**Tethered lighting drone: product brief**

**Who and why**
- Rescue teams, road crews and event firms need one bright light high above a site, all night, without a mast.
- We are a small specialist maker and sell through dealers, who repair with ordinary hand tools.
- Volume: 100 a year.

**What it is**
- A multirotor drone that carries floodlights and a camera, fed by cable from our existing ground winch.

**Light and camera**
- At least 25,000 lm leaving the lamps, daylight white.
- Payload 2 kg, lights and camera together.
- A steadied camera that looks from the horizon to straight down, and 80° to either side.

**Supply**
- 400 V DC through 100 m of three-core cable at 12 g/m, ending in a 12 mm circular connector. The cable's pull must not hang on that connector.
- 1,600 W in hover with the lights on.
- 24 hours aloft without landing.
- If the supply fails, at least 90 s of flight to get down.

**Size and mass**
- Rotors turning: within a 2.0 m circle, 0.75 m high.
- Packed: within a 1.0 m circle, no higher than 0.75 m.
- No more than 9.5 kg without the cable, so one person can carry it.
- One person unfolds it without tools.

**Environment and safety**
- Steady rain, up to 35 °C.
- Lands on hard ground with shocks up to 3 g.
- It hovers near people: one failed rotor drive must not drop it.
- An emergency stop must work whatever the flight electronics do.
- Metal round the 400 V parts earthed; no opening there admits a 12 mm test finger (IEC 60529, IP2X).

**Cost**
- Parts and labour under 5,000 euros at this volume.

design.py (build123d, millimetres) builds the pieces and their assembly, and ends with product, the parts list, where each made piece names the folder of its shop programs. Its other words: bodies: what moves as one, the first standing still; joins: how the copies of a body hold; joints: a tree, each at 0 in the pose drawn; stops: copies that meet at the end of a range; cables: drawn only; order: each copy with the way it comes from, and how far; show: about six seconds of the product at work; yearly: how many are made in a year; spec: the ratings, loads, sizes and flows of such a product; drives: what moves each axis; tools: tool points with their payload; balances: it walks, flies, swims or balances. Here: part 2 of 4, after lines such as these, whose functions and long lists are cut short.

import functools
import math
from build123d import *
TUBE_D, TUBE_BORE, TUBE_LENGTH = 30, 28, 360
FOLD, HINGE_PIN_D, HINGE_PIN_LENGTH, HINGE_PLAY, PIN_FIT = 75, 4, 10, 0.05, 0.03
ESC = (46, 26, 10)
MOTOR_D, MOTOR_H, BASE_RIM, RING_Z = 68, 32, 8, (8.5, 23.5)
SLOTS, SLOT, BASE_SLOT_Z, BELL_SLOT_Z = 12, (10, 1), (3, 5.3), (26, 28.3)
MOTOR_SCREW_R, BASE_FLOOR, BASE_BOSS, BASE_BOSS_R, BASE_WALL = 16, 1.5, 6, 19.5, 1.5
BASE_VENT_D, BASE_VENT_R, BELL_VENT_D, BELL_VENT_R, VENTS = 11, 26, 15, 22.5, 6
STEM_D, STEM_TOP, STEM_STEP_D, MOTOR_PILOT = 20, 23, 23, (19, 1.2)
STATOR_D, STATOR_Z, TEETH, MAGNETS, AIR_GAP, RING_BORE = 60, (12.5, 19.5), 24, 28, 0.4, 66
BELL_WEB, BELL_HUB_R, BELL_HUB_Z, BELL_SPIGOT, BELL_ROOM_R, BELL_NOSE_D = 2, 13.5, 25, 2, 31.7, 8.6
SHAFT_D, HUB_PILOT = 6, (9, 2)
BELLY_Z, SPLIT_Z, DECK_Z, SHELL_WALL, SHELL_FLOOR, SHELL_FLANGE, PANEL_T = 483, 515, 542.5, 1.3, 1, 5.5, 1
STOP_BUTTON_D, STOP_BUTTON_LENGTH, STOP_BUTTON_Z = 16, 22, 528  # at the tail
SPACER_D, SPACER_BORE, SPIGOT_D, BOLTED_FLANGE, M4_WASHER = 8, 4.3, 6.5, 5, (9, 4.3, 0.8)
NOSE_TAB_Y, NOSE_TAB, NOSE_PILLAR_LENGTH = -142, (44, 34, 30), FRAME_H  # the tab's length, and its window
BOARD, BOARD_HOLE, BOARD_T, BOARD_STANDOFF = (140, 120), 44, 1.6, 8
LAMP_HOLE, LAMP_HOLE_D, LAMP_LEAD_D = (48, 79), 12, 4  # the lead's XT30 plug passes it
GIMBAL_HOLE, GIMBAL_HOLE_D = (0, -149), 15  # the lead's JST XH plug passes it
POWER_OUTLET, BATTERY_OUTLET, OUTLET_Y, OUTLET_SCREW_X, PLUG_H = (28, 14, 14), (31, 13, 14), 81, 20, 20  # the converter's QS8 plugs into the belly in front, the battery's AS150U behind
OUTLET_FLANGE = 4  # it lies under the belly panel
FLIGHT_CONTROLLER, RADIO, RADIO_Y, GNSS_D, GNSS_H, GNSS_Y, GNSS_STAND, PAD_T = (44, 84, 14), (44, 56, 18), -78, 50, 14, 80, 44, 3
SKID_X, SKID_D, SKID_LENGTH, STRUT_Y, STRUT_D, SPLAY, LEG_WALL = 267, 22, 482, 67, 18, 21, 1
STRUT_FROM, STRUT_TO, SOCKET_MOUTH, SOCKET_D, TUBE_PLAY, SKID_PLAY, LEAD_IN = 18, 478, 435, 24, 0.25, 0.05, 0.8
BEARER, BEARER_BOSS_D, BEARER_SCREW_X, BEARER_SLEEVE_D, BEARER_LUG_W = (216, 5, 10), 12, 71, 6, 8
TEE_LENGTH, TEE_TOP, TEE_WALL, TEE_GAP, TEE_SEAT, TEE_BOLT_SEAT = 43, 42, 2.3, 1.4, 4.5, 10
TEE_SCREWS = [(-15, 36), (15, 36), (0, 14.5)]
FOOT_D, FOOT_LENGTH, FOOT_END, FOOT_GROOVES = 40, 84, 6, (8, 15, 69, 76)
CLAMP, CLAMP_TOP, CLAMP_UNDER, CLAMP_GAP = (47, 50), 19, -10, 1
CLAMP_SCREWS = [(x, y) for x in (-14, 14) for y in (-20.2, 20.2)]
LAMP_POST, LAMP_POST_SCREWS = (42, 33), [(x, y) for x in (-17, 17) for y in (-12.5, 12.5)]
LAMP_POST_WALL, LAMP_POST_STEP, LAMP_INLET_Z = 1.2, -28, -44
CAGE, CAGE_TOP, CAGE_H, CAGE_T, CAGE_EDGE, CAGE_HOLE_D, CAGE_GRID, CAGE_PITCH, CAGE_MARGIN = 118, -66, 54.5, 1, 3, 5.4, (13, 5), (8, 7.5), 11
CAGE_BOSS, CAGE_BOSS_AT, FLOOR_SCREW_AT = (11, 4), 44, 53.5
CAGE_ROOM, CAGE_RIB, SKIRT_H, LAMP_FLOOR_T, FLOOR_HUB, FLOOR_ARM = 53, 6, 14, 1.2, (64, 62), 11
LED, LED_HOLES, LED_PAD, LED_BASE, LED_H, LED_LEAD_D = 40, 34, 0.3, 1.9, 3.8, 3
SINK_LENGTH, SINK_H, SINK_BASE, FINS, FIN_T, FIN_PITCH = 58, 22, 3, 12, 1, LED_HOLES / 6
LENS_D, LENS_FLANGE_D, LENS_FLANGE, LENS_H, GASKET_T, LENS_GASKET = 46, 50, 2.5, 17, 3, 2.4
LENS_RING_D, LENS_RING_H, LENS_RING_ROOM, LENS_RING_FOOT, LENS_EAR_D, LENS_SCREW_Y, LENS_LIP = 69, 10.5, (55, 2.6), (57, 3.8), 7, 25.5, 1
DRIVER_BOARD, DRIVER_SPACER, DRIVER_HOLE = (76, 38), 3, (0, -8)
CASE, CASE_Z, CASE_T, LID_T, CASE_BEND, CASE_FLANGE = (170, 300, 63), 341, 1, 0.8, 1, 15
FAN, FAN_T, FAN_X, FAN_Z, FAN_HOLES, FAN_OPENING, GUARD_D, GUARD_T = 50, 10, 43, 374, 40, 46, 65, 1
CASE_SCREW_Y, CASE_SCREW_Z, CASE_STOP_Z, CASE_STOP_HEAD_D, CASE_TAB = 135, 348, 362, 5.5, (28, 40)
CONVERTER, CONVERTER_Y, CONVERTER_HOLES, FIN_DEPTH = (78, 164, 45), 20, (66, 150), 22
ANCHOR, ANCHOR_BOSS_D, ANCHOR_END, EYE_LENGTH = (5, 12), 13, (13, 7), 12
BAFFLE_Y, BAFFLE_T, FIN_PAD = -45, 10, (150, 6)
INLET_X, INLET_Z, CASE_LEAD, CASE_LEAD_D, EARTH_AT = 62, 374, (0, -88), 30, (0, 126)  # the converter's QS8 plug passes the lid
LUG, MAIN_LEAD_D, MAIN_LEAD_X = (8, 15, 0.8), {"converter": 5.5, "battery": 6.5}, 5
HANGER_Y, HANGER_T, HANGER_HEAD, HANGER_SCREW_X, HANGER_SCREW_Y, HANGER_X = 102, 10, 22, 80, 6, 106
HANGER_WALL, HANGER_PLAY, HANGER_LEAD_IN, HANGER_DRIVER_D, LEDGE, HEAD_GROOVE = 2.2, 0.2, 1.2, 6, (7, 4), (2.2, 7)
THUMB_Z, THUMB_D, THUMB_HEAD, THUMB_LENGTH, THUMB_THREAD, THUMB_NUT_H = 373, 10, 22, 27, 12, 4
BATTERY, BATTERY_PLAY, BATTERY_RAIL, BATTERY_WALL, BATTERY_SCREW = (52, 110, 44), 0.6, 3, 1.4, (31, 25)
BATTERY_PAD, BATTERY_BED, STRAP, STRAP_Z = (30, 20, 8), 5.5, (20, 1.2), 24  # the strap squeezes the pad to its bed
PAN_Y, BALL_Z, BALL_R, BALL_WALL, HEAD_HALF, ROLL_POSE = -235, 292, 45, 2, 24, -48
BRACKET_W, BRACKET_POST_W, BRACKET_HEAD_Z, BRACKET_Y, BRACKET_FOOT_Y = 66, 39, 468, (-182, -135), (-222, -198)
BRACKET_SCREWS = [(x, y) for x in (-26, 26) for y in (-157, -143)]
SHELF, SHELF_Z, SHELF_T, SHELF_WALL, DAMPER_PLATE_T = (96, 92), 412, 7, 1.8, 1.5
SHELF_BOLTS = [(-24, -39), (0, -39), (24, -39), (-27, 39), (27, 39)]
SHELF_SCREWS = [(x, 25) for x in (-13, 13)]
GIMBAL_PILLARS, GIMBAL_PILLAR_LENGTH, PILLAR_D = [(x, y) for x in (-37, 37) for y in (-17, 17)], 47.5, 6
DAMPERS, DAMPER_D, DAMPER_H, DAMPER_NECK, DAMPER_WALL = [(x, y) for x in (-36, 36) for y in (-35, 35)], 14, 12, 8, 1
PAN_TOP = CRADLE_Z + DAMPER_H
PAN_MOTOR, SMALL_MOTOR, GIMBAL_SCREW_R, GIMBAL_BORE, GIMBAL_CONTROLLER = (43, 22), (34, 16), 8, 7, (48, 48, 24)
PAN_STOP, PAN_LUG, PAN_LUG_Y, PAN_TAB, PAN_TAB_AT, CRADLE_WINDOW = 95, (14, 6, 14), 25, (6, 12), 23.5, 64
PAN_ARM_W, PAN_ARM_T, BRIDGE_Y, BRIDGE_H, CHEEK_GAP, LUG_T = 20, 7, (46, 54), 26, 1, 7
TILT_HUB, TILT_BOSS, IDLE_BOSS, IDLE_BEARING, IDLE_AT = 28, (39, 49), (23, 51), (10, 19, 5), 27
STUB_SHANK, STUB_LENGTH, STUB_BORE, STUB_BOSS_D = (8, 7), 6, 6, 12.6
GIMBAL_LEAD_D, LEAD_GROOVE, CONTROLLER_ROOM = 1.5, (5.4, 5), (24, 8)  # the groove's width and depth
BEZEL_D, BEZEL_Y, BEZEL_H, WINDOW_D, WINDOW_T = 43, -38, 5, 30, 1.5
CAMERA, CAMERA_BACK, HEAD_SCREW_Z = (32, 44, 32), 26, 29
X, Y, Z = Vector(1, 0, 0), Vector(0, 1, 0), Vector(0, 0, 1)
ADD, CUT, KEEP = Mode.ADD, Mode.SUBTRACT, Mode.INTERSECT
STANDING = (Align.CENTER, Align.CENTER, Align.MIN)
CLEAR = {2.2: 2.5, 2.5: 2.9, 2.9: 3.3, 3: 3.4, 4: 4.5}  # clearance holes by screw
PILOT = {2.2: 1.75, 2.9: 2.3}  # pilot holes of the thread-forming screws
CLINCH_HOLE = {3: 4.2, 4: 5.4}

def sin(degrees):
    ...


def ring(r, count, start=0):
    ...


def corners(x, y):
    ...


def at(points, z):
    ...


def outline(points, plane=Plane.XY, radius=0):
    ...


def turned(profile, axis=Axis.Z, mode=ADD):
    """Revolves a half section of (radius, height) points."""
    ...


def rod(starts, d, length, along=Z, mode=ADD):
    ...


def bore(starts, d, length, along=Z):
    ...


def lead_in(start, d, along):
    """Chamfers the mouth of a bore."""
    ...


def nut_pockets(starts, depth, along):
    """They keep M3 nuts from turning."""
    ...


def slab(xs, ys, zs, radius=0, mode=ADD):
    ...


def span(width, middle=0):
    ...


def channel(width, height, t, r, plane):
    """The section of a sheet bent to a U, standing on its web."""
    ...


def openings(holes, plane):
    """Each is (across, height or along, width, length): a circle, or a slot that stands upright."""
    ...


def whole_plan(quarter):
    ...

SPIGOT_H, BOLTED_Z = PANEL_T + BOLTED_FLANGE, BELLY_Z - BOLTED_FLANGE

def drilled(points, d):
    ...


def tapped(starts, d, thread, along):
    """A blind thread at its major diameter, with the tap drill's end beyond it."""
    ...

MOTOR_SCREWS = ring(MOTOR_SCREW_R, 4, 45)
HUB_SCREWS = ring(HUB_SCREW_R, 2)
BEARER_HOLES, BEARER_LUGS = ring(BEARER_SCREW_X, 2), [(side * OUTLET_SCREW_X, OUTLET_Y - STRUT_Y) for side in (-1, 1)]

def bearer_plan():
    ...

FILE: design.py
def make_leg_bearer():
    """It joins a left and a right socket above the belly panel, and takes the moment that would splay the legs. Its two lugs take the push and pull of a plug."""
    with BuildPart() as bearer:
        extrude(bearer_plan(), BEARER[2])
        bore(at(BEARER_HOLES, 0), 4, BEARER[2])
        bore(at(BEARER_LUGS, 0), CLEAR[3], BEARER[2])
    return bearer.part


def tube(d, wall, length):
    with BuildPart() as piece:
        with BuildSketch():
            Circle(d / 2)
            Circle(d / 2 - wall, mode=CUT)
        extrude(amount=length)
    return piece.part


def make_strut():
    return tube(STRUT_D, LEG_WALL, STRUT_TO - STRUT_FROM)


def make_skid():
    return tube(SKID_D, LEG_WALL, SKID_LENGTH)


def make_tee():
    """Slit down to the skid, it pinches both tubes. The skid has the closer fit, because the strut keeps the slit from closing far."""
    web = [(-TEE_LENGTH / 2 + 1, 8), (-STRUT_D / 2 - 3, 22), (-STRUT_D / 2 - 3, TEE_TOP - 2)]
    with BuildPart() as tee:
        rod([(0, -TEE_LENGTH / 2, 0)], SKID_D + 2 * TEE_WALL, TEE_LENGTH, Y)
        rod([(0, 0, 0)], STRUT_D + 2 * TEE_WALL, TEE_TOP)
        extrude(outline(web + [(-y, z) for y, z in web[::-1]], Plane.YZ), TEE_SEAT, both=True)
        rod([(-TEE_SEAT - 2, y, z) for y, z in TEE_SCREWS[:2]], 10, 2 * TEE_SEAT + 2, X)
        rod([(-TEE_BOLT_SEAT - 2.5, *TEE_SCREWS[2])], 10, 4, X)
        slab(span(TEE_GAP), span(60), (0, 60), mode=CUT)
        bore([(0, -TEE_LENGTH / 2, 0)], SKID_D + SKID_PLAY, TEE_LENGTH, Y)
        for side in (-1, 1):
            lead_in((0, side * TEE_LENGTH / 2, 0), SKID_D + SKID_PLAY, Y * -side)
        bore([(0, 0, STRUT_FROM)], STRUT_D + TUBE_PLAY, TEE_TOP)
        lead_in((0, 0, TEE_TOP), STRUT_D + TUBE_PLAY, -Z)
        bore([(-20, y, z) for y, z in TEE_SCREWS], CLEAR[3], 40, X)
        bore([(TEE_SEAT, y, z) for y, z in TEE_SCREWS[:2]] + [(TEE_BOLT_SEAT, *TEE_SCREWS[2])], 6.8, 10, X)
        nut_pockets([(-TEE_SEAT, y, z) for y, z in TEE_SCREWS[:2]] + [(-TEE_BOLT_SEAT, *TEE_SCREWS[2])], 10, -X)
    return tee.part


def make_foot():
    r = FOOT_D / 2
    with BuildPart() as foot:
        Cylinder(r, FOOT_LENGTH, align=STANDING)
        fillet(foot.edges().filter_by(GeomType.CIRCLE), 3)
        with Locations(*[(0, 0, z) for z in FOOT_GROOVES]):
            Torus(r + 0.5, 2, mode=CUT)
        depth = FOOT_LENGTH - FOOT_END
        turned([(0, FOOT_END), (SKID_D / 2 - 0.7, FOOT_END), (SKID_D / 2 - 0.7 + depth * sin(0.5), FOOT_LENGTH), (0, FOOT_LENGTH)], mode=CUT)
    return foot.part


# ---------------------------------------------------------------- lamp

CLAMP_SEAT, CLAMP_NUT_Z = 11, CLAMP_UNDER + 2.5


def make_lamp_cap():
    with BuildPart() as cap:
        slab(span(CLAMP[0]), span(CLAMP[1]), (CLAMP_GAP / 2, CLAMP_TOP), 2)
        bore([(-CLAMP[0] / 2, 0, 0)], TUBE_D + 0.1, CLAMP[0], X)
        for length, width in ((CLAMP[0] - 8, TUBE_D + 1), (19, CLAMP[1] - 3)):
            slab(span(length), span(width), (0, CLAMP_TOP - 1.5), 1.5, CUT)
        bore(at(CLAMP_SCREWS, 0), CLEAR[3], CLAMP_TOP)
        bore(at(CLAMP_SCREWS, CLAMP_SEAT), 6.2, CLAMP_TOP)
    return cap.part


def make_lamp_post():
    length, width = LAMP_POST
    with BuildPart() as room:
        slab(span(length - 2 * LAMP_POST_WALL), span(width - 2 * LAMP_POST_WALL), (CAGE_TOP, CLAMP_UNDER), 1)
        bore([(-length, 0, 0)], TUBE_D + 3, 2 * length, X)
    with BuildPart() as post:
        slab(span(CLAMP[0]), span(CLAMP[1]), (CLAMP_UNDER, -CLAMP_GAP / 2), 2)
        slab(span(length), span(width), (CAGE_TOP, CLAMP_UNDER), 2)
        slab(span(length + 2), span(width), (LAMP_POST_STEP, CLAMP_UNDER), 2)
        loft([outline(corners(length / 2 + out, width / 2 + out), Plane.XY.offset(CAGE_TOP + z), 2 + out) for z, out in ((0, 3), (4, 0))])
        add(room.part, mode=CUT)
        rod(at(LAMP_POST_SCREWS, CAGE_TOP), 6.6, 12)
        bore(at(LAMP_POST_SCREWS, CAGE_TOP), PILOT[2.9], 10)
        bore([(-CLAMP[0] / 2, 0, 0)], TUBE_D + 0.1, CLAMP[0], X)
        bore(at(CLAMP_SCREWS, CLAMP_UNDER), CLEAR[3], -CLAMP_UNDER)
        nut_pockets(at(CLAMP_SCREWS, CLAMP_NUT_Z), CLAMP_NUT_Z - CLAMP_UNDER, -Z)
        bore([(-length / 2, 0, LAMP_INLET_Z)], LAMP_HOLE_D, LAMP_POST_WALL, X)
    return post.part


FLOOR_SCREWS, CAGE_BOSSES = corners(FLOOR_SCREW_AT, FLOOR_SCREW_AT), corners(CAGE_BOSS_AT, CAGE_BOSS_AT)
CAGE_HOLES = [((i - (CAGE_GRID[0] - 1) / 2) * CAGE_PITCH[0], CAGE_MARGIN + j * CAGE_PITCH[1]) for i in range(CAGE_GRID[0]) for j in range(CAGE_GRID[1])]


def make_lamp_cage():
    """Drawn open side up. Roof and skirt keep the rain off the driver; the rotor's wash comes in beside them."""
    inner, (length, width) = CAGE - 2 * CAGE_T, (size + 3 for size in DRIVER_BOARD)
    with BuildPart() as room:
        slab(span(inner), span(inner), (CAGE_T, CAGE_H), CAGE_EDGE - CAGE_T + 0.2)
        fillet(room.edges().group_by(Axis.Z)[0], CAGE_EDGE - CAGE_T)
    with BuildPart() as cage:
        slab(span(CAGE), span(CAGE), (0, CAGE_H), CAGE_EDGE + 0.2)
        fillet(cage.edges().group_by(Axis.Z)[0], CAGE_EDGE)
        add(room.part, mode=CUT)
        rod(at(CAGE_BOSSES, 0), *CAGE_BOSS, -Z)
        slab(span(length + 2 * CAGE_T), span(width + 2 * CAGE_T), (CAGE_T, SKIRT_H))
        slab(span(length), span(width), (CAGE_T, SKIRT_H), mode=CUT)
        for side in (-1, 1):
            slab(span(CAGE - CAGE_T), span(CAGE_T, side * (width + CAGE_T) / 2), (CAGE_T, CAGE_RIB))
            slab(span(CAGE_T, side * (length + CAGE_T) / 2), span(CAGE - CAGE_T), (CAGE_T, CAGE_RIB))
        for x, y in FLOOR_SCREWS:
            slab(span(9, x), span(9, y), (CAGE_ROOM - 9, CAGE_ROOM), 2)
        rod(at(LAMP_POST_SCREWS, CAGE_T), 6.5, DRIVER_SPACER)
        bore(at(CAGE_BOSSES, CAGE_T), CAGE_BOSS[0] - 2 * CAGE_T, CAGE_BOSS[1], -Z)
        bore(at(FLOOR_SCREWS, CAGE_ROOM), PILOT[2.9], 9, -Z)
        bore(at(LAMP_POST_SCREWS, 0), CLEAR[2.9], SKIRT_H)
        bore([(*DRIVER_HOLE, 0)], LAMP_HOLE_D, CAGE_T)
        for way in (X, Y, -X, -Y):
            bore([way * -CAGE / 2 + Z.cross(way) * u + Z * z for u, z in CAGE_HOLES], CAGE_HOLE_D, 2 * CAGE_T, way)
        with BuildSketch():
            with Locations((0, -40), (0, 40)), GridLocations(0, 10, 1, 3):
                SlotOverall(70, 7)
            with Locations((-49, 0), (49, 0)):
                SlotOverall(34, 7, rotation=90)
        extrude(amount=CAGE_T, mode=CUT)
    return cage.part


LENS_SCREWS, LED_SCREWS = corners(LED_HOLES / 2, LENS_SCREW_Y), corners(LED_HOLES / 2, LED_HOLES / 2)
LED_LEADS = [(4 * FIN_PITCH, y) for y in (3, -3)]


def make_lamp_floor():
    side = CAGE - 2 * CAGE_T - 1
    with BuildPart() as floor:
        with BuildSketch() as sketch:
            Rectangle(*FLOOR_HUB)
            for angle in (45, -45):
                Rectangle(2 * side, FLOOR_ARM, rotation=angle)
            Rectangle(side, side, mode=KEEP)
            Rectangle(LED + 10, LED + 2, mode=CUT)
            fillet(sketch.vertices(), 2.5)
            drilled(FLOOR_SCREWS + LENS_SCREWS, CLEAR[3])
        extrude(amount=LAMP_FLOOR_T)
    return floor.part


def pillar(length):
    with BuildPart() as piece:
        Cylinder(PILLAR_D / 2, length, align=STANDING)
        tapped([(0, 0, 0)], 3, 9, Z)
        tapped([(0, 0, length)], 3, 9, -Z)
    return piece.part


def make_nose_pillar():
    return pillar(NOSE_PILLAR_LENGTH)


def make_gimbal_pillar():
    return pillar(GIMBAL_PILLAR_LENGTH)


def sink_section():
    """A comb; screws and leads come up between its fins, and the leads are sealed in with silicone."""
    upright = (Align.CENTER, Align.MIN)
    with BuildSketch() as sketch:
        Rectangle((FINS - 1) * FIN_PITCH + FIN_T, SINK_BASE, align=upright)
        with GridLocations(FIN_PITCH, 0, FINS, 1):
            Rectangle(FIN_T, SINK_H, align=upright)
    return sketch.sketch


def make_heat_sink():
    with BuildPart() as sink:
        extrude(Plane.XZ * sink_section(), SINK_LENGTH / 2, both=True)
        bore(at(LED_SCREWS + LENS_SCREWS, 0), 3, SINK_BASE)
        bore(at(LED_LEADS, 0), LED_LEAD_D, SINK_BASE)
    return sink.part


LENS_SEAT = LENS_RING_H - LENS_LIP
LENS_RING_INSIDE = [(LENS_RING_ROOM[0] / 2, 0), (LENS_RING_ROOM[0] / 2, LENS_RING_ROOM[1]), (LENS_FLANGE_D / 2 + 0.15, LENS_RING_ROOM[1]), (LENS_FLANGE_D / 2 + 0.15, LENS_SEAT),
                    (LENS_D / 2 + 0.2, LENS_SEAT), (LENS_D / 2 + 0.2, LENS_RING_H)]
LENS_RING_OUTSIDE = [(LENS_FLANGE_D / 2 + 1.1, LENS_RING_H), (LENS_FLANGE_D / 2 + 1.4, LENS_RING_FOOT[1]), (LENS_RING_D / 2, LENS_RING_FOOT[1]), (LENS_RING_D / 2, 0)]


def lens_ring_plan():
    """A ring with an ear for each screw."""
    with BuildSketch() as sketch:
        Circle(LENS_RING_FOOT[0] / 2)
        with Locations(*LENS_SCREWS):
            Circle(LENS_EAR_D / 2)
        fillet([v for v in sketch.vertices() if abs(math.hypot(v.X, v.Y) - LENS_RING_FOOT[0] / 2) < 0.01 and abs(v.Y) > 1], 3.2)
    return sketch.sketch


def make_lens_ring():
    with BuildPart() as lens_ring:
        turned(LENS_RING_INSIDE + LENS_RING_OUTSIDE)
        extrude(lens_ring_plan(), LENS_RING_H, mode=KEEP)
        bore(at(LENS_SCREWS, 0), CLEAR[3], LENS_RING_H)
    return lens_ring.part


def make_lens_gasket():
    """A cushion between ring and glass; the lamp is open to the air."""
    return tube(LENS_FLANGE_D, (LENS_FLANGE_D - LENS_D) / 2 - 0.1, GASKET_T)


def make_lamp_driver():
    with BuildPart() as board:
        slab(span(DRIVER_BOARD[0]), span(DRIVER_BOARD[1]), (0, BOARD_T), 3)
        bore(at(LAMP_POST_SCREWS, 0), 3.2, BOARD_T)
        bore([(*DRIVER_HOLE, 0)], LAMP_HOLE_D, BOARD_T)
    return board.part


# ---------------------------------------------------------------- converter and battery

FAN_SCREWS = [(side * FAN_X + x, FAN_Z + z) for side in (-1, 1) for x, z in corners(FAN_HOLES / 2, FAN_HOLES / 2)]
CONVERTER_SCREWS = [(x, CONVERTER_Y + y) for x, y in corners(CONVERTER_HOLES[0] / 2, CONVERTER_HOLES[1] / 2)]
TRAY = (CASE[0] - 2 * LID_T, CASE[1], CASE[2] - LID_T)
TRAY_INSIDE, CONVERTER_Z = TRAY[0] - 2 * CASE_T, CASE_Z + CASE_T + ANCHOR[1]
CASE_STOP_Y, BATTERY_SCREWS = HANGER_Y + (HANGER_T + CASE_STOP_HEAD_D) / 2, corners(*BATTERY_SCREW)
CASE_SCREWS = [(-CASE_SCREW_Y, CASE_SCREW_Z), (CASE_SCREW_Y, CASE_SCREW_Z), (CASE_STOP_Y, CASE_STOP_Z)]
THUMB_SCREWS = [(y, THUMB_Z) for y in (-HANGER_Y, HANGER_Y)]
ANCHOR_RELIEF = (10, 3)  # a window in each bend clears the anchor bar's end, and drains the tray
TRAY_FRONT = [(x, z - CASE_Z, CLEAR[3], 0) for x, z in FAN_SCREWS] + [(side * FAN_X, FAN_Z - CASE_Z, FAN_OPENING, 0) for side in (-1, 1)]
TRAY_REAR = [(INLET_X, INLET_Z - CASE_Z, 12.2, 0)]
TRAY_SIDE = [(y, z - CASE_Z, CLINCH_HOLE[d], 0) for d, screws in ((3, CASE_SCREWS), (4, THUMB_SCREWS)) for y, z in screws] + [(0, CASE_SCREW_Z - CASE_Z, CLEAR[3], 0)]
TRAY_FLOOR = [(x, y, CLEAR[3], 0) for x, y in CONVERTER_SCREWS] + [(0, 0, 6.4, 0), (*EARTH_AT, 4, 0)]
# The air leaves downward, by slots too narrow for a finger; top, sides and rear are closed against the rain
TRAY_FLOOR += [(x, 46, 9, 68) for x in range(-72, 73, 12)] + [(side * x, 123, 9, 34) for side in (-1, 1) for x in range(24, 73, 12)]
LID_SIDE = [(y, CASE_Z + CASE[2] - z, CLEAR[d], 0) for d, screws in ((3, [*CASE_SCREWS, (0, CASE_SCREW_Z)]), (4, THUMB_SCREWS)) for y, z in screws]
LID_TOP = [(x, y, CLEAR[2.9], 0) for x, y in BATTERY_SCREWS] + [(*CASE_LEAD, CASE_LEAD_D, 0), (*EARTH_AT, CLEAR[4], 0)]


def make_converter_tray():
    """Four tabs rise from its sides to the thumb screws."""
    corner = 2 * (CASE_T + CASE_BEND)
    with BuildPart() as tray:
        extrude(channel(TRAY[0], CASE_FLANGE, CASE_T, CASE_BEND, Plane.XZ), (TRAY[1] - corner) / 2, both=True)
        extrude(channel(TRAY[1], TRAY[2], CASE_T, CASE_BEND, Plane.YZ), (TRAY[0] - corner) / 2, both=True)
        for x, y in corners((TRAY[0] - CASE_T) / 2, HANGER_Y):
            slab(span(CASE_T, x), span(CASE_TAB[0], y), (CASE_FLANGE, CASE_TAB[1]))
        for side in (-1, 1):
            slab((side * (TRAY[0] / 2 - ANCHOR_RELIEF[1]), side * CASE[0]), span(ANCHOR_RELIEF[0]), (0, ANCHOR_RELIEF[1]), mode=CUT)
        extrude(openings(TRAY_FRONT, Plane.XZ), TRAY[1], mode=CUT)
        extrude(openings(TRAY_REAR, Plane.XZ), -TRAY[1], mode=CUT)
        extrude(openings(TRAY_SIDE, Plane.YZ), TRAY[0], both=True, mode=CUT)
        extrude(openings(TRAY_FLOOR, Plane.XY), CASE_T, mode=CUT)
    return tray.part


def make_converter_lid():
    """Drawn open side up, as it is bent."""
    with BuildPart() as lid:
        extrude(channel(CASE[0], CASE[2] - CASE_T, LID_T, CASE_BEND, Plane.XZ), CASE[1] / 2, both=True)
        extrude(openings(LID_SIDE, Plane.YZ), CASE[0], both=True, mode=CUT)
        extrude(openings(LID_TOP, Plane.XY), LID_T, mode=CUT)
    return lid.part


ANCHOR_ENDS = [(side * TRAY_INSIDE / 2, 0, CASE_SCREW_Z - CASE_Z - CASE_T) for side in (-1, 1)]


def anchor_plan():
    with BuildSketch() as sketch:
        Rectangle(TRAY_INSIDE, ANCHOR[0])
        Circle(ANCHOR_BOSS_D / 2)
        with Locations(*ring((TRAY_INSIDE - ANCHOR_END[0]) / 2, 2)):
            Rectangle(*ANCHOR_END)
        fillet(sketch.vertices(), 0.45)
    return sketch.sketch


def make_anchor_bar():
    """It takes the tether's pull from the eye to the sides of the case, and bears the converter's middle."""
    with BuildPart() as bar:
        extrude(anchor_plan(), ANCHOR[1])
        bore([(0, 0, 0)], 6, ANCHOR[1])
        for end, way in zip(ANCHOR_ENDS, (X, -X)):
            tapped([end], 3, 9, way)
    return bar.part


def make_air_baffle():
    """Drawn flat, y up from the tray's floor. It closes the case round the converter, so that the fans' air must pass between the fins."""
    low, high, top = TRAY_INSIDE / 2, TRAY[0] / 2, TRAY[2] - CASE_T
    half = [(low - 1, 0), (low, 1), (low, CASE_FLANGE), (high, CASE_FLANGE), (high, top - 1), (high - 1, top), (CONVERTER[0] / 2, top), (CONVERTER[0] / 2, ANCHOR[1])]
    with BuildPart() as baffle:
        extrude(outline(half + [(-x, y) for x, y in half[::-1]]), BAFFLE_T)
    return baffle.part


def make_fin_pad():
    """Under the lid, it roofs the converter's fins and keeps their heat from the battery."""
    with BuildPart() as pad:
        slab(span(CONVERTER[0]), span(FIN_PAD[0], CONVERTER_Y), (0, FIN_PAD[1]), 2)
        bore(at(BATTERY_SCREWS, 0), 7, FIN_PAD[1])
    return pad.part


def make_fan_guard():
    with BuildPart() as guard:
        with BuildSketch():
            Circle(GUARD_D / 2)
            Rectangle(GUARD_D, FAN, mode=KEEP)
            Circle(21.5, mode=CUT)
            with BuildSketch(mode=ADD):
                Circle(15)
                Circle(13.6, mode=CUT)
            Circle(6.5)
            for angle in (45, -45):
                Rectangle(FAN_OPENING, 1.6, rotation=angle)
            drilled(corners(FAN_HOLES / 2, FAN_HOLES / 2), CLEAR[3])
        extrude(amount=GUARD_T)
    return guard.part


def make_hanger():
    """The case slides in from the rear on its ledge, until the stop screws meet the rear pair."""
    inner, head_z, half = CASE[0] / 2 + HANGER_PLAY, BELLY_Z - 26, HANGER_T / 2
    tip, under = inner - LEDGE[0], CASE_Z - LEDGE[1]
    leg = [(73, BELLY_Z), (99, BELLY_Z), (99, head_z), (96, 448), (96, 404), (103, 394), (HANGER_X, 380), (HANGER_X, 346), (102, CASE_Z), (96, CASE_Z), (96, under),
           (tip, under), (tip, CASE_Z), (inner, CASE_Z), (inner, 420), (76, 451), (73, head_z)]
    back = [(x - HANGER_WALL, z) for x, z in leg[2:7]]
    pocket = [(70, BOLTED_Z - 4), (back[0][0], BOLTED_Z - 4), *back, (70, back[-1][1])]
    screws = [(HANGER_SCREW_X, side * HANGER_SCREW_Y, BOLTED_Z) for side in (-1, 1)]
    with BuildPart() as hanger:
        extrude(outline(leg, Plane.XZ), half, both=True)
        extrude(outline(pocket, Plane.XZ), half - HANGER_WALL, both=True, mode=CUT)
        slab((inner, HANGER_X - HANGER_WALL), span(HANGER_T - 2 * HANGER_WALL), (CASE_SCREW_Z, THUMB_Z - 7), mode=CUT)
        slab((73, 99), span(HANGER_HEAD), (BOLTED_Z, BELLY_Z), 2)
        slab((inner, inner + HEAD_GROOVE[0]), span(HANGER_T), span(HEAD_GROOVE[1], CASE_SCREW_Z), mode=CUT)
        for side in (-1, 1):
            edge, land = side * half, side * (half - HANGER_LEAD_IN)
            extrude(outline([(inner, edge), (inner, land), (inner + HANGER_LEAD_IN, edge)], Plane.XY.offset(CASE_Z)), CASE[2] + 10, mode=CUT)
            extrude(outline([(edge, CASE_Z), (land, CASE_Z), (edge, CASE_Z - HANGER_LEAD_IN)], Plane.YZ.offset(tip)), LEDGE[0], mode=CUT)
        bore(screws, SPIGOT_D + 0.3, BOLTED_FLANGE)
        bore(screws, M4_WASHER[0] + 0.6, 70, -Z)
        bore(screws, HANGER_DRIVER_D, BOLTED_Z - under, -Z)
        bore([(inner, 0, THUMB_Z)], CLEAR[4], 30, X)
    return hanger.part


THUMB_PROFILE = [(1.6, -THUMB_LENGTH), (2, 0.4 - THUMB_LENGTH), (2, 0), (THUMB_D / 2, 0), (THUMB_D / 2, THUMB_HEAD - 0.5), (THUMB_D / 2 - 0.5, THUMB_HEAD)]


def make_thumb_screw():
    with BuildPart() as screw:
        turned([(0, -THUMB_LENGTH), *THUMB_PROFILE, (0, THUMB_HEAD)])
    return screw.part


BOX_W, BOX_H = BATTERY[0] + BATTERY_PLAY, BATTERY_RAIL + BATTERY[2] + BATTERY_PLAY
BOX_Y = (-BATTERY[1] / 2 - BATTERY_BED, BATTERY[1] / 2)


def make_battery_box():
    """Open to the rear: the battery slides in on two rails, clear of the lid, and a strap holds it against the pad."""
    with BuildPart() as box:
        slab(span(BOX_W + 2 * BATTERY_WALL), (BOX_Y[0] - BATTERY_WALL, BOX_Y[1]), (0, BOX_H + BATTERY_WALL))
        rod(at(BATTERY_SCREWS, 0), 7.6, 11)
        slab(span(BOX_W), BOX_Y, (BATTERY_RAIL, BOX_H), mode=CUT)
        slab(span(BOX_W - 7), BOX_Y, (0, BATTERY_RAIL), mode=CUT)
        bore(at(BATTERY_SCREWS, 0), PILOT[2.9], 11)
        extrude(openings([(y, 30, 26, 30) for y in (-38, -3, 32)], Plane.YZ), BOX_W, both=True, mode=CUT)
        extrude(openings([(0, y, 36, 44) for y in (-28, 24)], Plane.XY.offset(BOX_H)), BATTERY_WALL, mode=CUT)
    return box.part


def make_battery_pad():
    return brick(BATTERY_PAD, 4)


# ---------------------------------------------------------------- camera

GIMBAL_SCREWS = ring(GIMBAL_SCREW_R, 4, 45)
PAN_BOTTOM = PAN_TOP - PAN_MOTOR[1] - BALL_Z
ROLL_BACK = BRIDGE_Y[1] + SMALL_MOTOR[1]
CHEEK_X = HEAD_HALF + CHEEK_GAP
CHEEK_SCREWS = [(sum(BRIDGE_Y) / 2, z) for z in (-8, 8)]


def make_camera_bracket():
    """Its post is hollow; the gimbal's lead runs down in it."""
    top, wall = (BRACKET_Y[0] + 2, BRACKET_Y[0] + 26), 2.2
    post = [(BRACKET_FOOT_Y[0], SHELF_Z), (BRACKET_FOOT_Y[1], SHELF_Z), (top[1], BRACKET_HEAD_Z), (top[0], BRACKET_HEAD_Z)]
    groove = [(BRACKET_FOOT_Y[0] - 1, SHELF_Z), (BRACKET_FOOT_Y[0] + 1.2, SHELF_Z), (top[0] - 0.3, BRACKET_HEAD_Z - 2), (top[0] - 2.5, BRACKET_HEAD_Z - 2)]
    slant = (top[0] - BRACKET_FOOT_Y[0]) / (BRACKET_HEAD_Z - SHELF_Z)

    def hollow(z, width):
        front, back = (y + slant * (z - SHELF_Z) for y in BRACKET_FOOT_Y)
        return outline([(-width / 2, front + wall), (width / 2, front + wall), (width / 2, back - wall), (-width / 2, back - wall)], Plane.XY.offset(z))

    with BuildPart() as bracket:
        slab(span(BRACKET_W), BRACKET_Y, (BRACKET_HEAD_Z, BELLY_Z), 2)
        extrude(outline(post, Plane.YZ), BRACKET_POST_W / 2, both=True)
        loft([hollow(z, width) for z, width in ((SHELF_Z, 17), (SHELF_Z + 11, 17), (SHELF_Z + 21, 34), (BRACKET_HEAD_Z + wall, 34))], ruled=True, mode=CUT)
        slab(span(38), (BRACKET_Y[0] + wall, BRACKET_Y[1] - wall), (BRACKET_HEAD_Z + wall, BELLY_Z), 2, CUT)
        slab(span(BRACKET_W - 2 * wall), (BRACKET_Y[0] + wall, -165), (BRACKET_HEAD_Z + wall, BELLY_Z), 2, CUT)
        for side in (-1, 1):
            extrude(outline(groove, Plane.YZ.offset(side * 6)), 0.6, both=True, mode=CUT)
        bore(at(BRACKET_SCREWS, BOLTED_Z), SPIGOT_D + 0.3, BOLTED_FLANGE)
        bore(at(BRACKET_SCREWS, BOLTED_Z), M4_WASHER[0] + 0.6, BOLTED_Z - BRACKET_HEAD_Z, -Z)
        rod([(x, PAN_Y + y, SHELF_Z) for x, y in SHELF_SCREWS], 8, 13)
        bore([(x, PAN_Y + y, SHELF_Z) for x, y in SHELF_SCREWS], PILOT[2.9], 11)
    return bracket.part


def make_camera_shelf():
    """Ribbed underneath."""
    deep, foot_y = SHELF_T - SHELF_WALL, SHELF_SCREWS[0][1]
    with BuildPart() as shelf:
        slab(span(SHELF[0]), span(SHELF[1]), (0, SHELF_T), 4)
        slab(span(SHELF[0] - 2 * SHELF_WALL), span(SHELF[1] - 2 * SHELF_WALL), (0, deep), 2.5, CUT)
        rod(at(SHELF_BOLTS + GIMBAL_PILLARS, 0), 8, deep)
        slab(span(BRACKET_POST_W), span(22, foot_y), (0, deep))
        for x, y in GIMBAL_PILLARS[::3]:
            slab(span(SHELF_WALL, math.copysign(BRACKET_POST_W - SHELF_WALL, x) / 2), span(SHELF[1] - SHELF_WALL), (0, deep))
            slab(span(SHELF[0] - SHELF_WALL), span(SHELF_WALL, y), (0, deep))
        bore(at(SHELF_BOLTS + GIMBAL_PILLARS, 0), CLEAR[3], SHELF_T)
        bore(at(SHELF_SCREWS, 0), CLEAR[2.9], SHELF_T)
        bore(at(SHELF_SCREWS, 0), 6.4, 3)
        bore([(0, foot_y, 0)], GIMBAL_HOLE_D, SHELF_T)
    return shelf.part


def make_gimbal_top_plate():
    with BuildPart() as plate:
        with BuildSketch():
            RectangleRounded(SHELF[0] - 10, SHELF[1] - 2, 5)
            RectangleRounded(62, 66, 6, mode=CUT)
            drilled(SHELF_BOLTS + GIMBAL_PILLARS, CLEAR[3])
        extrude(amount=DAMPER_PLATE_T)
    return plate.part


def make_gimbal_cradle():
    """Two tabs in its window stop the pan, so that the leads can't be wound up."""
    with BuildPart() as plate:
        with BuildSketch():
            RectangleRounded(SHELF[0], 86, 12)
            RectangleRounded(CRADLE_WINDOW, CRADLE_WINDOW, 14, mode=CUT)
            with Locations(*[Rot(0, 0, side * PAN_STOP) * Pos(-side * (PAN_LUG[0] + PAN_TAB[0]) / 2, PAN_TAB_AT) for side in (-1, 1)]):
                RectangleRounded(*PAN_TAB, 1, align=(Align.CENTER, Align.MIN))
            drilled(DAMPERS, DAMPER_NECK)
            drilled(GIMBAL_PILLARS, CLEAR[3])
        extrude(amount=DAMPER_PLATE_T)
    return plate.part


def make_damper_plate():
    x, y = DAMPERS[-1]
    with BuildPart() as plate:
        with BuildSketch() as sketch:
            Polygon(*whole_plan([(14, 26), (x - 4, y + 7), (x + 7, y + 7), (x + 7, y - 5), (26, 14)]), align=None)
            fillet(sketch.vertices(), 4)
            drilled(DAMPERS, DAMPER_NECK)
            drilled(GIMBAL_SCREWS, CLEAR[2.5])
            Circle(GIMBAL_BORE / 2 + 1, mode=CUT)  # wider than the motor's bore, so that the leads don't touch its edge
        extrude(amount=DAMPER_PLATE_T)
    return plate.part


def make_pan_arm():
    """Drawn about the ball's centre. A groove in its back carries the leads; a lug on each side of it meets a tab of the cradle."""
    top, under, back = PAN_BOTTOM, PAN_BOTTOM - PAN_ARM_T, ROLL_BACK + 6
    cup, (width, deep) = SMALL_MOTOR[0] + 5, LEAD_GROOVE
    with BuildPart() as arm:
        extrude(outline([(-10, under), (-10, top), (42, top), (back, 26), (back, 0), (back - 10, 0), (back - 10, 24), (40, under)], Plane.YZ), PAN_ARM_W / 2, both=True)
        slab(span(PAN_LUG[0]), span(PAN_LUG[1], PAN_LUG_Y), (top, top + PAN_LUG[2]))
        slab(span(width), span(PAN_LUG[1], PAN_LUG_Y), (top, top + PAN_LUG[2]), mode=CUT)
        rod([(0, ROLL_BACK - 8, 0)], cup, back - ROLL_BACK + 8, Y)
        bore([(0, BRIDGE_Y[1], 0)], SMALL_MOTOR[0] + 0.6, SMALL_MOTOR[1], Y)
        extrude(outline([(0, top - deep), (0, top + 1), (43, top + 1), (back + 1, 26), (back + 1, 0), (back - deep, 0), (back - deep, 24.5), (40.5, top - deep)], Plane.YZ), width / 2, both=True, mode=CUT)
        bore([(0, 0, top - deep)], GIMBAL_BORE, deep)
        bore(at(GIMBAL_SCREWS, under), CLEAR[2.5], PAN_ARM_T)
        bore(at(GIMBAL_SCREWS, under), 5, 3)
        bore([(0, ROLL_BACK, 0)], GIMBAL_BORE, 7, Y)
        bore([(x, ROLL_BACK, z) for x, z in GIMBAL_SCREWS], CLEAR[2.5], 6, Y)
        bore([(x, ROLL_BACK + 4, z) for x, z in GIMBAL_SCREWS], 5, 3, Y)
    return arm.part

def make_roll_bridge():
    with BuildPart() as bridge:
        slab(span(2 * CHEEK_X), BRIDGE_Y, span(BRIDGE_H))
        slab(span(2 * CHEEK_X), (BRIDGE_Y[0], BRIDGE_Y[0] + LEAD_GROOVE[1]), span(LEAD_GROOVE[0]), mode=CUT)
        bore([(0, BRIDGE_Y[0], 0)], GIMBAL_BORE, 10, Y)
        bore([(x, BRIDGE_Y[0], z) for x, z in GIMBAL_SCREWS], CLEAR[2.5], 10, Y)
        bore([(x, BRIDGE_Y[0], z) for x, z in GIMBAL_SCREWS], 5, 4, Y)
        for side in (-1, 1):
            bore([(side * CHEEK_X, y, z) for y, z in CHEEK_SCREWS], PILOT[2.9], 11, X * -side)
    return bridge.part


def ball(r, mode=ADD):
    Sphere(r, rotation=(0, 90, 0), mode=mode)


def cheek(side, boss):
    """One side of the ball, with its boss and the lug that screws to the bridge."""
    way = X * side
    ball(BALL_R)
    slab((side * CHEEK_X, side * 60), span(120), span(120), mode=KEEP)
    slab((side * CHEEK_X, side * (CHEEK_X + LUG_T)), (20, BRIDGE_Y[1]), span(BRIDGE_H))
    turned([(0, side * 30), (boss[0] / 2, side * 30), (boss[0] / 2, side * (boss[1] - 1)), (boss[0] / 2 - 1, side * boss[1]), (0, side * boss[1])], Axis.X)
    ball(BALL_R - BALL_WALL, CUT)
    slab((side * CHEEK_X, side * (CHEEK_X + LEAD_GROOVE[1])), (20, BRIDGE_Y[0] + LEAD_GROOVE[1]), span(LEAD_GROOVE[0]), mode=CUT)
    bore([(side * CHEEK_X, y, z) for y, z in CHEEK_SCREWS], CLEAR[2.9], LUG_T, way)


def make_motor_cheek():
    seat = TILT_HUB + SMALL_MOTOR[1]
    with BuildPart() as piece:
        cheek(-1, TILT_BOSS)
        bore([(0, 0, 0)], SMALL_MOTOR[0] + 0.6, seat, -X)
        bore([(-seat, y, z) for y, z in GIMBAL_SCREWS], CLEAR[2.5], 10, -X)
        bore([(-seat - 2.5, y, z) for y, z in GIMBAL_SCREWS], 5, 10, -X)
    return piece.part


def make_bearing_cheek():
    """The camera's leads come in behind the bearing, and cross the tilt on its axis."""
    with BuildPart() as piece:
        cheek(1, IDLE_BOSS)
        rod([(IDLE_AT, 0, 0)], IDLE_BOSS[0], BALL_R - BALL_WALL - IDLE_AT, X)
        slab((IDLE_AT + STUB_LENGTH, BALL_R - 2 * BALL_WALL), (0, IDLE_BOSS[0] / 2 + 1), span(GIMBAL_BORE), mode=CUT)
        bore([(0, 0, 0)], IDLE_BEARING[1] + 0.05, IDLE_AT + IDLE_BEARING[2], X)
        bore([(0, 0, 0)], IDLE_BEARING[1] - 3, IDLE_BOSS[1] - 2, X)
    return piece.part


def head_half(way, wall_side):
    """Half of the ball's middle band; it carries the whole of one side wall."""
    inner = HEAD_HALF - BALL_WALL
    ball(BALL_R)
    ball(BALL_R - BALL_WALL, CUT)
    rod([(0, 0, z) for z in (-HEAD_SCREW_Z, HEAD_SCREW_Z)], 8, 30, Y * way)
    slab(span(2 * HEAD_HALF), (0, way * 60), span(120), mode=KEEP)
    wall_r = math.sqrt((BALL_R - BALL_WALL) ** 2 - HEAD_HALF ** 2)
    rod([(wall_side * inner, 0, 0)], 2 * wall_r - 0.6, BALL_WALL, X * wall_side)
    with BuildPart(mode=Mode.PRIVATE) as rim:
        rod([(wall_side * inner, 0, 0)], 2 * wall_r + 3, BALL_WALL, X * wall_side)
        slab(span(120), (0, way * 60), span(120), mode=KEEP)
    add(rim.part)


CAMERA_SCREWS = [(0, z) for z in (-10, 10)]


def make_head_rear():
    with BuildPart() as piece:
        head_half(1, -1)
        rod([(-HEAD_HALF, 0, 0)], 26, TILT_HUB - HEAD_HALF, -X)
        rod([(x, CAMERA_BACK, z) for x, z in CAMERA_SCREWS], 9, 15.5, Y)
        bore([(0, 0, 0)], GIMBAL_BORE, TILT_HUB, -X)
        bore([(-20, y, z) for y, z in GIMBAL_SCREWS], CLEAR[2.5], 12, -X)
        bore([(-20, y, z) for y, z in GIMBAL_SCREWS], 5, TILT_HUB - 24, -X)
        bore([(x, CAMERA_BACK, z) for x, z in CAMERA_SCREWS], CLEAR[2.5], 4, Y)
        bore([(x, CAMERA_BACK + 4, z) for x, z in CAMERA_SCREWS], 5, 20, Y)
        bore([(0, 0, z) for z in (-HEAD_SCREW_Z, HEAD_SCREW_Z)], CLEAR[2.2], 3, Y)
        bore([(0, 3, z) for z in (-HEAD_SCREW_Z, HEAD_SCREW_Z)], 4.8, 40, Y)
    return piece.part


def make_head_front():
    with BuildPart() as piece:
        head_half(-1, 1)
        rod([(0, BEZEL_Y + 3, 0)], BEZEL_D + 3, 3, -Y)
        bore([(0, BEZEL_Y, 0)], BEZEL_D + 0.1, 10, -Y)
        bore([(0, BEZEL_Y + 4, 0)], WINDOW_D + 2, 10, -Y)
        rod([(IDLE_AT, 0, 0)], STUB_BOSS_D, STUB_SHANK[1], -X)
        bore([(IDLE_AT, 0, 0)], STUB_SHANK[0] + 0.3, STUB_SHANK[1], -X)
        bore([(0, 0, z) for z in (-HEAD_SCREW_Z, HEAD_SCREW_Z)], PILOT[2.2], 9, -Y)
    return piece.part


STUB_R = (IDLE_BEARING[0] - 0.015) / 2
STUB_PROFILE = [(STUB_SHANK[0] / 2 - 0.4, -STUB_SHANK[1]), (STUB_SHANK[0] / 2, 0.4 - STUB_SHANK[1]), (STUB_SHANK[0] / 2, 0), (STUB_R, 0), (STUB_R, STUB_LENGTH - 0.5), (STUB_R - 0.5, STUB_LENGTH)]


def make_tilt_stub():
    """The head's journal, hollow for the camera's leads; the bearing slides off it with its cheek."""
    with BuildPart() as stub:
        turned([(STUB_BORE / 2, -STUB_SHANK[1]), *STUB_PROFILE, (STUB_BORE / 2, STUB_LENGTH)])
    return stub.part


BEZEL_INSIDE = [(WINDOW_D / 2 + 0.05, 0), (WINDOW_D / 2 + 0.05, WINDOW_T), (WINDOW_D / 2 - 1.5, WINDOW_T), (WINDOW_D / 2 - 1.5, 2.5), (WINDOW_D / 2 + 1, 3.5), (WINDOW_D / 2 + 3, 3.5), (WINDOW_D / 2 + 4, BEZEL_H)]


def make_bezel():
    with BuildPart() as bezel:
        turned([*BEZEL_INSIDE, (BEZEL_D / 2 - 1, BEZEL_H), (BEZEL_D / 2, BEZEL_H - 1), (BEZEL_D / 2, 0)])
    return bezel.part


# ---------------------------------------------------------------- bought parts

HEADS = {("ISO4762", 2.5): (4.5, 2.5, 2), ("ISO4762", 3): (5.5, 3, 2.5), ("ISO4762", 4): (7, 4, 3), ("ISO7380", 2.5): (4.7, 1.3, 1.5), ("ISO7380", 3): (5.7, 1.65, 2),
         ("ISO7380", 4): (7.6, 2.2, 2.5), ("TAPPING", 2.2): (4.2, 1.8, 0), ("TAPPING", 2.9): (5.5, 2.4, 0)}  # across, high, key


def make_screw(name):
    kind, size = name.split()
    d, length = map(float, size.lstrip("M").split("x"))
    across, high, key = HEADS[kind, d]
    side, crown = {"ISO4762": (0.9, 0.91), "ISO7380": (0.3, 0.55), "TAPPING": (0.55, 0.65)}[kind]
    tip = (0.1 * d, 0.8 * d) if kind == "TAPPING" else (0.38 * d, 0.12 * d)
    with BuildPart() as screw:
        turned([(0, -length), (tip[0], -length), (d / 2, tip[1] - length), (d / 2, 0), (across / 2, 0), (across / 2, side * high), (crown * across / 2, high), (0, high)])
        with BuildSketch(Plane.XY.offset(high)):
            if key:
                RegularPolygon(key / 2, 6, major_radius=False)
            else:
                for angle in (0, 90):
                    Rectangle(0.5 * across, 0.12 * across, rotation=angle)
        extrude(amount=-0.55 * high, mode=CUT)
    return screw.part


def make_lock_nut(d):
    flats, high = {3: (5.5, 4), 4: (7, 5)}[d]
    with BuildPart() as nut:
        with BuildSketch():
            RegularPolygon(flats / 2, 6, major_radius=False)
        extrude(amount=0.8 * d)
        turned([(0, 0.8 * d), (0.47 * flats, 0.8 * d), (0.4 * flats, high), (0, high)])
        bore([(0, 0, 0)], d, high)
    return nut.part


def make_earth_lug():
    d, length, t = LUG
    with BuildPart() as lug:
        rod([(0, 0, 0)], d, t)
        slab((0, length), span(4), (0, t))
        slab((length - 7, length), span(4), (0, 4))
        bore([(0, 0, 0)], 4.3, t)
    return lug.part


def make_clinch_nut(d, high=None):
    across, plain = {3: (6.3, 1.5), 4: (7.9, 2)}[d]
    with BuildPart() as nut:
        turned([(d / 2, -0.9), (CLINCH_HOLE[d] / 2, -0.9), (CLINCH_HOLE[d] / 2, 0), (across / 2, 0), (across / 2, high or plain), (d / 2, high or plain)])
    return nut.part


def washer(d, hole, t):
    return tube(d, (d - hole) / 2, t)


def make_bearing_ring(bearing, outer):
    hole, d, width = bearing
    return washer(d, hole + 3.2, width) if outer else washer(hole + 2.9, hole, width)


def make_hinge_pin():
    with BuildPart() as pin:
        Cylinder(HINGE_PIN_D / 2, HINGE_PIN_LENGTH, align=STANDING)
        chamfer(pin.edges().filter_by(GeomType.CIRCLE), 0.4)
    return pin.part


def rim_slots(heights):
    with Locations(*[(0, 0, z) for z in heights]), PolarLocations(MOTOR_D / 2 - 1, SLOTS):
        Box(5, *SLOT, mode=CUT)


def make_motor_base():
    r, (pilot, deep) = MOTOR_D / 2, MOTOR_PILOT
    with BuildPart() as base:
        turned([(pilot / 2, 0), (r, 0), (r, BASE_RIM), (r - BASE_WALL, BASE_RIM), (r - BASE_WALL, BASE_FLOOR), (BASE_BOSS_R, BASE_FLOOR), (BASE_BOSS_R, BASE_BOSS), (STEM_STEP_D / 2, BASE_BOSS),
                (STEM_STEP_D / 2, STATOR_Z[0]), (STEM_D / 2, STATOR_Z[0]), (STEM_D / 2, STEM_TOP), (SHAFT_D / 2 + 0.05, STEM_TOP), (SHAFT_D / 2 + 0.05, 2 * deep), (pilot / 2, 2 * deep)])
        bore(at(ring(BASE_VENT_R, VENTS, 30), 0), BASE_VENT_D, BASE_FLOOR)
        bore(at(MOTOR_SCREWS, 0), 3, BASE_BOSS)
        rim_slots(BASE_SLOT_Z)
    return base.part


def make_motor_bell():
    """With its shaft, whose head centres the hub."""
    r, low, web, pilot = MOTOR_D / 2, RING_Z[1] - BELL_SPIGOT, MOTOR_H - BELL_WEB, HUB_PILOT[0] / 2 - 0.02
    with BuildPart() as bell:
        turned([(0, 3), (SHAFT_D / 2, 3), (SHAFT_D / 2, STEM_TOP), (BELL_NOSE_D / 2, STEM_TOP), (BELL_NOSE_D / 2, BELL_HUB_Z), (BELL_HUB_R, BELL_HUB_Z), (BELL_HUB_R, web), (BELL_ROOM_R, web),
                (BELL_ROOM_R, low), (RING_BORE / 2, low), (RING_BORE / 2, RING_Z[1]), (r, RING_Z[1]), (r, MOTOR_H - 1), (r - 1, MOTOR_H), (pilot, MOTOR_H), (pilot, MOTOR_H + HUB_PILOT[1]), (0, MOTOR_H + HUB_PILOT[1])])
        bore(at(ring(BELL_VENT_R, VENTS, 30), web), BELL_VENT_D, BELL_WEB)
        bore(at(HUB_SCREWS, BELL_HUB_Z), 3, MOTOR_H - BELL_HUB_Z)
        rim_slots(BELL_SLOT_Z)
    return bell.part


def make_motor_stator():
    r, (low, high) = STATOR_D / 2, STATOR_Z
    with BuildPart() as stator:
        with BuildSketch(Plane.XY.offset(low)):
            Circle(r)
            Circle(r - 1.2, mode=CUT)
            with PolarLocations(r, TEETH, 180 / TEETH):
                Rectangle(4, 1.6, mode=CUT)
            Circle(r - 9.5)
            drilled(ring(15, 6), 6.5)
            Circle(STEM_D / 2, mode=CUT)
        extrude(amount=high - low)
        with Locations((0, 0, (low + high) / 2)), PolarLocations(r - 5.5, TEETH):
            Box(9, 4.6, high - low + 5)
    return stator.part


def make_motor_rotor():
    with BuildPart() as rotor:
        with BuildSketch(Plane.XY.offset(STATOR_Z[0] - 1)):
            Circle(RING_BORE / 2)
            Circle(STATOR_D / 2 + AIR_GAP, mode=CUT)
            with PolarLocations(STATOR_D / 2 + 1, MAGNETS):
                Rectangle(3.6, 1.2, mode=CUT)
        extrude(amount=STATOR_Z[1] - STATOR_Z[0] + 2)
        turned([(RING_BORE / 2, RING_Z[0]), (MOTOR_D / 2, RING_Z[0]), (MOTOR_D / 2, RING_Z[1]), (RING_BORE / 2, RING_Z[1])])
    return rotor.part


def brick(size, radius=2):
    with BuildPart() as piece:
        slab(span(size[0]), span(size[1]), (0, size[2]), radius)
    return piece.part


def make_speed_controller():
    with BuildPart() as esc:
        slab(span(ESC[0]), span(ESC[1]), (0, ESC[2] - 4), 2)
        rod([(-ESC[0] / 2, y, ESC[2] - 2) for y in (-8, 8)], 8, 16, X)
    return esc.part


def make_flight_controller():
    w, length, h = FLIGHT_CONTROLLER
    with BuildPart() as unit:
        slab(span(w), span(length), (0, h), 5)
        chamfer(unit.edges().group_by(Axis.Z)[-1], 2)
        with Locations((0, 0, h)), GridLocations(22, 12, 2, 6):
            Box(11, 4.5, 8, mode=CUT)
    return unit.part


def make_gnss():
    with BuildPart() as unit:
        Cylinder(GNSS_D / 2, GNSS_H, align=STANDING)
        fillet(unit.edges().filter_by(GeomType.CIRCLE).sort_by(Axis.Z)[-1], 6)
    return unit.part


def led_plan(z):
    with BuildSketch(Plane.XY.offset(z)) as sketch:
        Rectangle(LED, LED)
        chamfer(sketch.vertices(), 2)
        drilled(LED_SCREWS, 3.2)
    return sketch.sketch


def make_thermal_pad():
    with BuildPart() as pad:
        extrude(led_plan(0), LED_PAD)
    return pad.part


def make_led_array():
    with BuildPart() as led:
        extrude(led_plan(LED_PAD), LED_BASE - LED_PAD)
        slab(span(27), span(27), (LED_PAD, LED_H), 3)
    return led.part


LENS_Z = LAMP_FLOOR_T + LENS_SEAT - LENS_GASKET - LENS_FLANGE


def make_reflector():
    """It stands on the lamp's floor by two feet, clear of the LED."""
    rim, low = LENS_FLANGE_D / 2, LED_H + 0.4
    with BuildPart() as reflector:
        turned([(rim - 1.5, LAMP_FLOOR_T), (rim, LAMP_FLOOR_T), (rim, LENS_Z), (rim - 1.5, LENS_Z)])
        slab(span(18), span(LENS_RING_D), (0, LENS_Z), mode=KEEP)
        turned([(12.5, low), (15, low), (LENS_D / 2, LENS_Z - 0.8), (rim, LENS_Z - 0.8), (rim, LENS_Z), (LENS_D / 2 - 2, LENS_Z)])
    return reflector.part


def make_lens():
    with BuildPart() as lens:
        with BuildSketch(Plane.XZ):
            with BuildLine():
                Polyline((0, LENS_H), (0, 0), (LENS_FLANGE_D / 2, 0), (LENS_FLANGE_D / 2, LENS_FLANGE), (LENS_D / 2, LENS_FLANGE), (LENS_D / 2, LENS_FLANGE + 2))
                TangentArc((0, LENS_H), (LENS_D / 2, LENS_FLANGE + 2), tangent=(1, 0))
            make_face()
        revolve()
    return lens.part


def make_cable_tie():
    with BuildPart() as tie:
        with BuildSketch(Plane.YZ):
            for grow, mode in ((1, ADD), (0, CUT)):
                Circle(TUBE_D / 2 + grow, mode=mode)
                with Locations((0, -TUBE_D / 2 - 1)):
                    SlotOverall(9 + 2 * grow, 5 + 2 * grow, rotation=90, mode=mode)
        extrude(amount=1.8, both=True)
        slab(span(5), span(5, 5.5), span(5, -TUBE_D / 2 - 3))
    return tie.part


def make_grommet(hole, t, lead, places=((0, 0),)):
    """Slit to its bores, it goes on after the lead's plug has passed the hole."""
    r = hole / 2
    with BuildPart() as grommet:
        turned([(0, -1.5), (r + 1, -1.5), (r + 1, 0), (r, 0), (r, t), (r + 1, t), (r + 1, t + 1.5), (0, t + 1.5)])
        bore(at(places, -1.5), lead, t + 3)
    return grommet.part


def make_socket(outlet):
    w, depth, h = outlet
    with BuildPart() as socket:
        slab(span(w), span(depth), (-3, h), 1)
        slab(span(2 * OUTLET_SCREW_X + 10), span(depth + 2), (0, OUTLET_FLANGE), 3)
        slab(span(w - 2), span(depth - 2), (-3, 8), 1, CUT)
        bore(at(ring(OUTLET_SCREW_X, 2), 0), 3, OUTLET_FLANGE)
    return socket.part


def make_plug(outlet):
    with BuildPart() as plug:
        slab(span(outlet[0] - 2), span(outlet[1] - 2), (-3, 8), 1)
        slab(span(outlet[0] - 1), span(outlet[1] - 1), (-PLUG_H, -3), 2)
    return plug.part


def make_stop_button():
    r = STOP_BUTTON_D / 2
    with BuildPart() as button:
        turned([(0, -STOP_BUTTON_LENGTH), (r - 2, -STOP_BUTTON_LENGTH), (r - 2, -12), (r, -12), (r, 0), (r + 1.5, 0), (r + 1.5, 1.5), (r - 1, 1.5), (r - 1, 3.5), (r - 2, 4.5), (0, 4.5)])
    return button.part


def make_battery_strap():
    (width, t), x = STRAP, BOX_W / 2 + BATTERY_WALL
    with BuildPart() as strap:
        slab((-x - t, x + t), (BOX_Y[0] - BATTERY_WALL - t, BOX_Y[1] + t), (0, width), t)
        slab((-x, x), (BOX_Y[0] - BATTERY_WALL, BOX_Y[1]), (0, width), mode=CUT)
    return strap.part


def make_fan():
    with BuildPart() as fan:
        slab(span(FAN), span(FAN), (0, FAN_T), 4)
        bore([(0, 0, 0)], FAN_OPENING + 1, FAN_T - 1)
        bore([(0, 0, 0)], FAN_OPENING - 2, FAN_T)
        rod([(0, 0, 1)], 22, FAN_T - 1)
        with Locations((0, 0, FAN_T - 0.5)):
            for angle in (45, -45):
                Box(FAN_OPENING, 2, 1, rotation=(0, 0, angle))
        with Locations((0, 0, FAN_T / 2 - 0.5)), PolarLocations(16, 7):
            Box(12, 10, 0.8, rotation=(35, 0, 0))
        bore(at(corners(FAN_HOLES / 2, FAN_HOLES / 2), 0), 3.5, FAN_T)
    return fan.part


def make_converter():
    w, length, h = CONVERTER
    with BuildPart() as unit:
        slab(span(w), span(length), (0, h), 2)
        with Locations((0, 0, h - FIN_DEPTH)), GridLocations(6, 0, 12, 1):
            Box(4, length, FIN_DEPTH, align=STANDING, mode=CUT)
        bore(at(corners(CONVERTER_HOLES[0] / 2, CONVERTER_HOLES[1] / 2), 0), 3, 9)
    return unit.part


def make_tether_eye():
    with BuildPart() as eye:
        rod([(0, 0, 0)], 6, EYE_LENGTH, -Z)
        rod([(0, 0, 0)], 14, 4)
        with Locations(Plane.YZ * Pos(0, 12, 0)):
            Torus(8.5, 2.5)
    return eye.part


def make_tether_inlet():
    """A moulded boot seals its terminals."""
    with BuildPart() as inlet:
        turned([(0, -20), (4, -20), (5.5, -12), (6, -12), (6, 0), (7.5, 0), (7.5, 2), (6, 2), (6, 8), (4.8, 8), (4.8, 1), (0, 1)])
        rod(at(ring(2.4, 3), 1), 1.2, 6)
    return inlet.part


def make_panel_nut(d):
    with BuildPart() as nut:
        with BuildSketch():
            RegularPolygon(d / 2 + 1.5, 6, major_radius=False)
            Circle(d / 2, mode=CUT)
        extrude(amount=3)
    return nut.part


def make_damper():
    """A hollow ball, drawn as its load squeezes it; its necks snap into the two plates."""
    r, neck, low, high = DAMPER_D / 2, DAMPER_NECK / 2, -DAMPER_PLATE_T, DAMPER_H + DAMPER_PLATE_T
    seat, hole = neck + 1.2, neck - 1.5
    with BuildPart() as damper:
        with BuildSketch(Plane.XZ):
            with BuildLine():
                Polyline((seat, 0), (neck, 0), (neck, low), (seat, low), (neck, low - 1.5), (hole, low - 1.5), (hole, DAMPER_WALL), (seat - DAMPER_WALL / 2, DAMPER_WALL))
                ThreePointArc((seat - DAMPER_WALL / 2, DAMPER_WALL), (r - DAMPER_WALL, DAMPER_H / 2), (seat - DAMPER_WALL / 2, DAMPER_H - DAMPER_WALL))
                Polyline((seat - DAMPER_WALL / 2, DAMPER_H - DAMPER_WALL), (hole, DAMPER_H - DAMPER_WALL), (hole, high + 1.5), (neck, high + 1.5), (seat, high), (neck, high), (neck, DAMPER_H), (seat, DAMPER_H))
                ThreePointArc((seat, DAMPER_H), (r, DAMPER_H / 2), (seat, 0))
            make_face()
        revolve()
    return damper.part


def make_gimbal_motor_half(motor):
    """Stator or rotor, standing on its mounting face."""
    d, h = motor
    with BuildPart() as half:
        turned([(GIMBAL_BORE / 2, 0), (d / 2 - 1, 0), (d / 2, 1), (d / 2, h / 2 - 0.2), (6, h / 2 - 0.2), (6, h / 2), (GIMBAL_BORE / 2, h / 2)])
        bore(at(GIMBAL_SCREWS, 0), 2.5, 6.5)
    return half.part


def make_gimbal_controller():
    with BuildPart() as unit:
        slab(span(GIMBAL_CONTROLLER[0]), span(GIMBAL_CONTROLLER[1]), (0, GIMBAL_CONTROLLER[2]), 8)
        fillet(unit.edges().group_by(Axis.Z)[-1], 4)
        bore([(0, 0, 0)], *CONTROLLER_ROOM)
    return unit.part


def make_camera():
    with BuildPart() as camera:
        slab(span(CAMERA[0]), (CAMERA_BACK - CAMERA[1], CAMERA_BACK), span(CAMERA[2]), 2)
        turned([(0, 0), (14, 0), (14, BEZEL_Y + 1), (11, BEZEL_Y + 1), (10, BEZEL_Y + 3), (6, BEZEL_Y + 3), (4, BEZEL_Y + 1.5), (0, BEZEL_Y + 1)], Axis.Y)
        bore([(x, CAMERA_BACK, z) for x, z in CAMERA_SCREWS], 2.5, 6, -Y)
    return camera.part
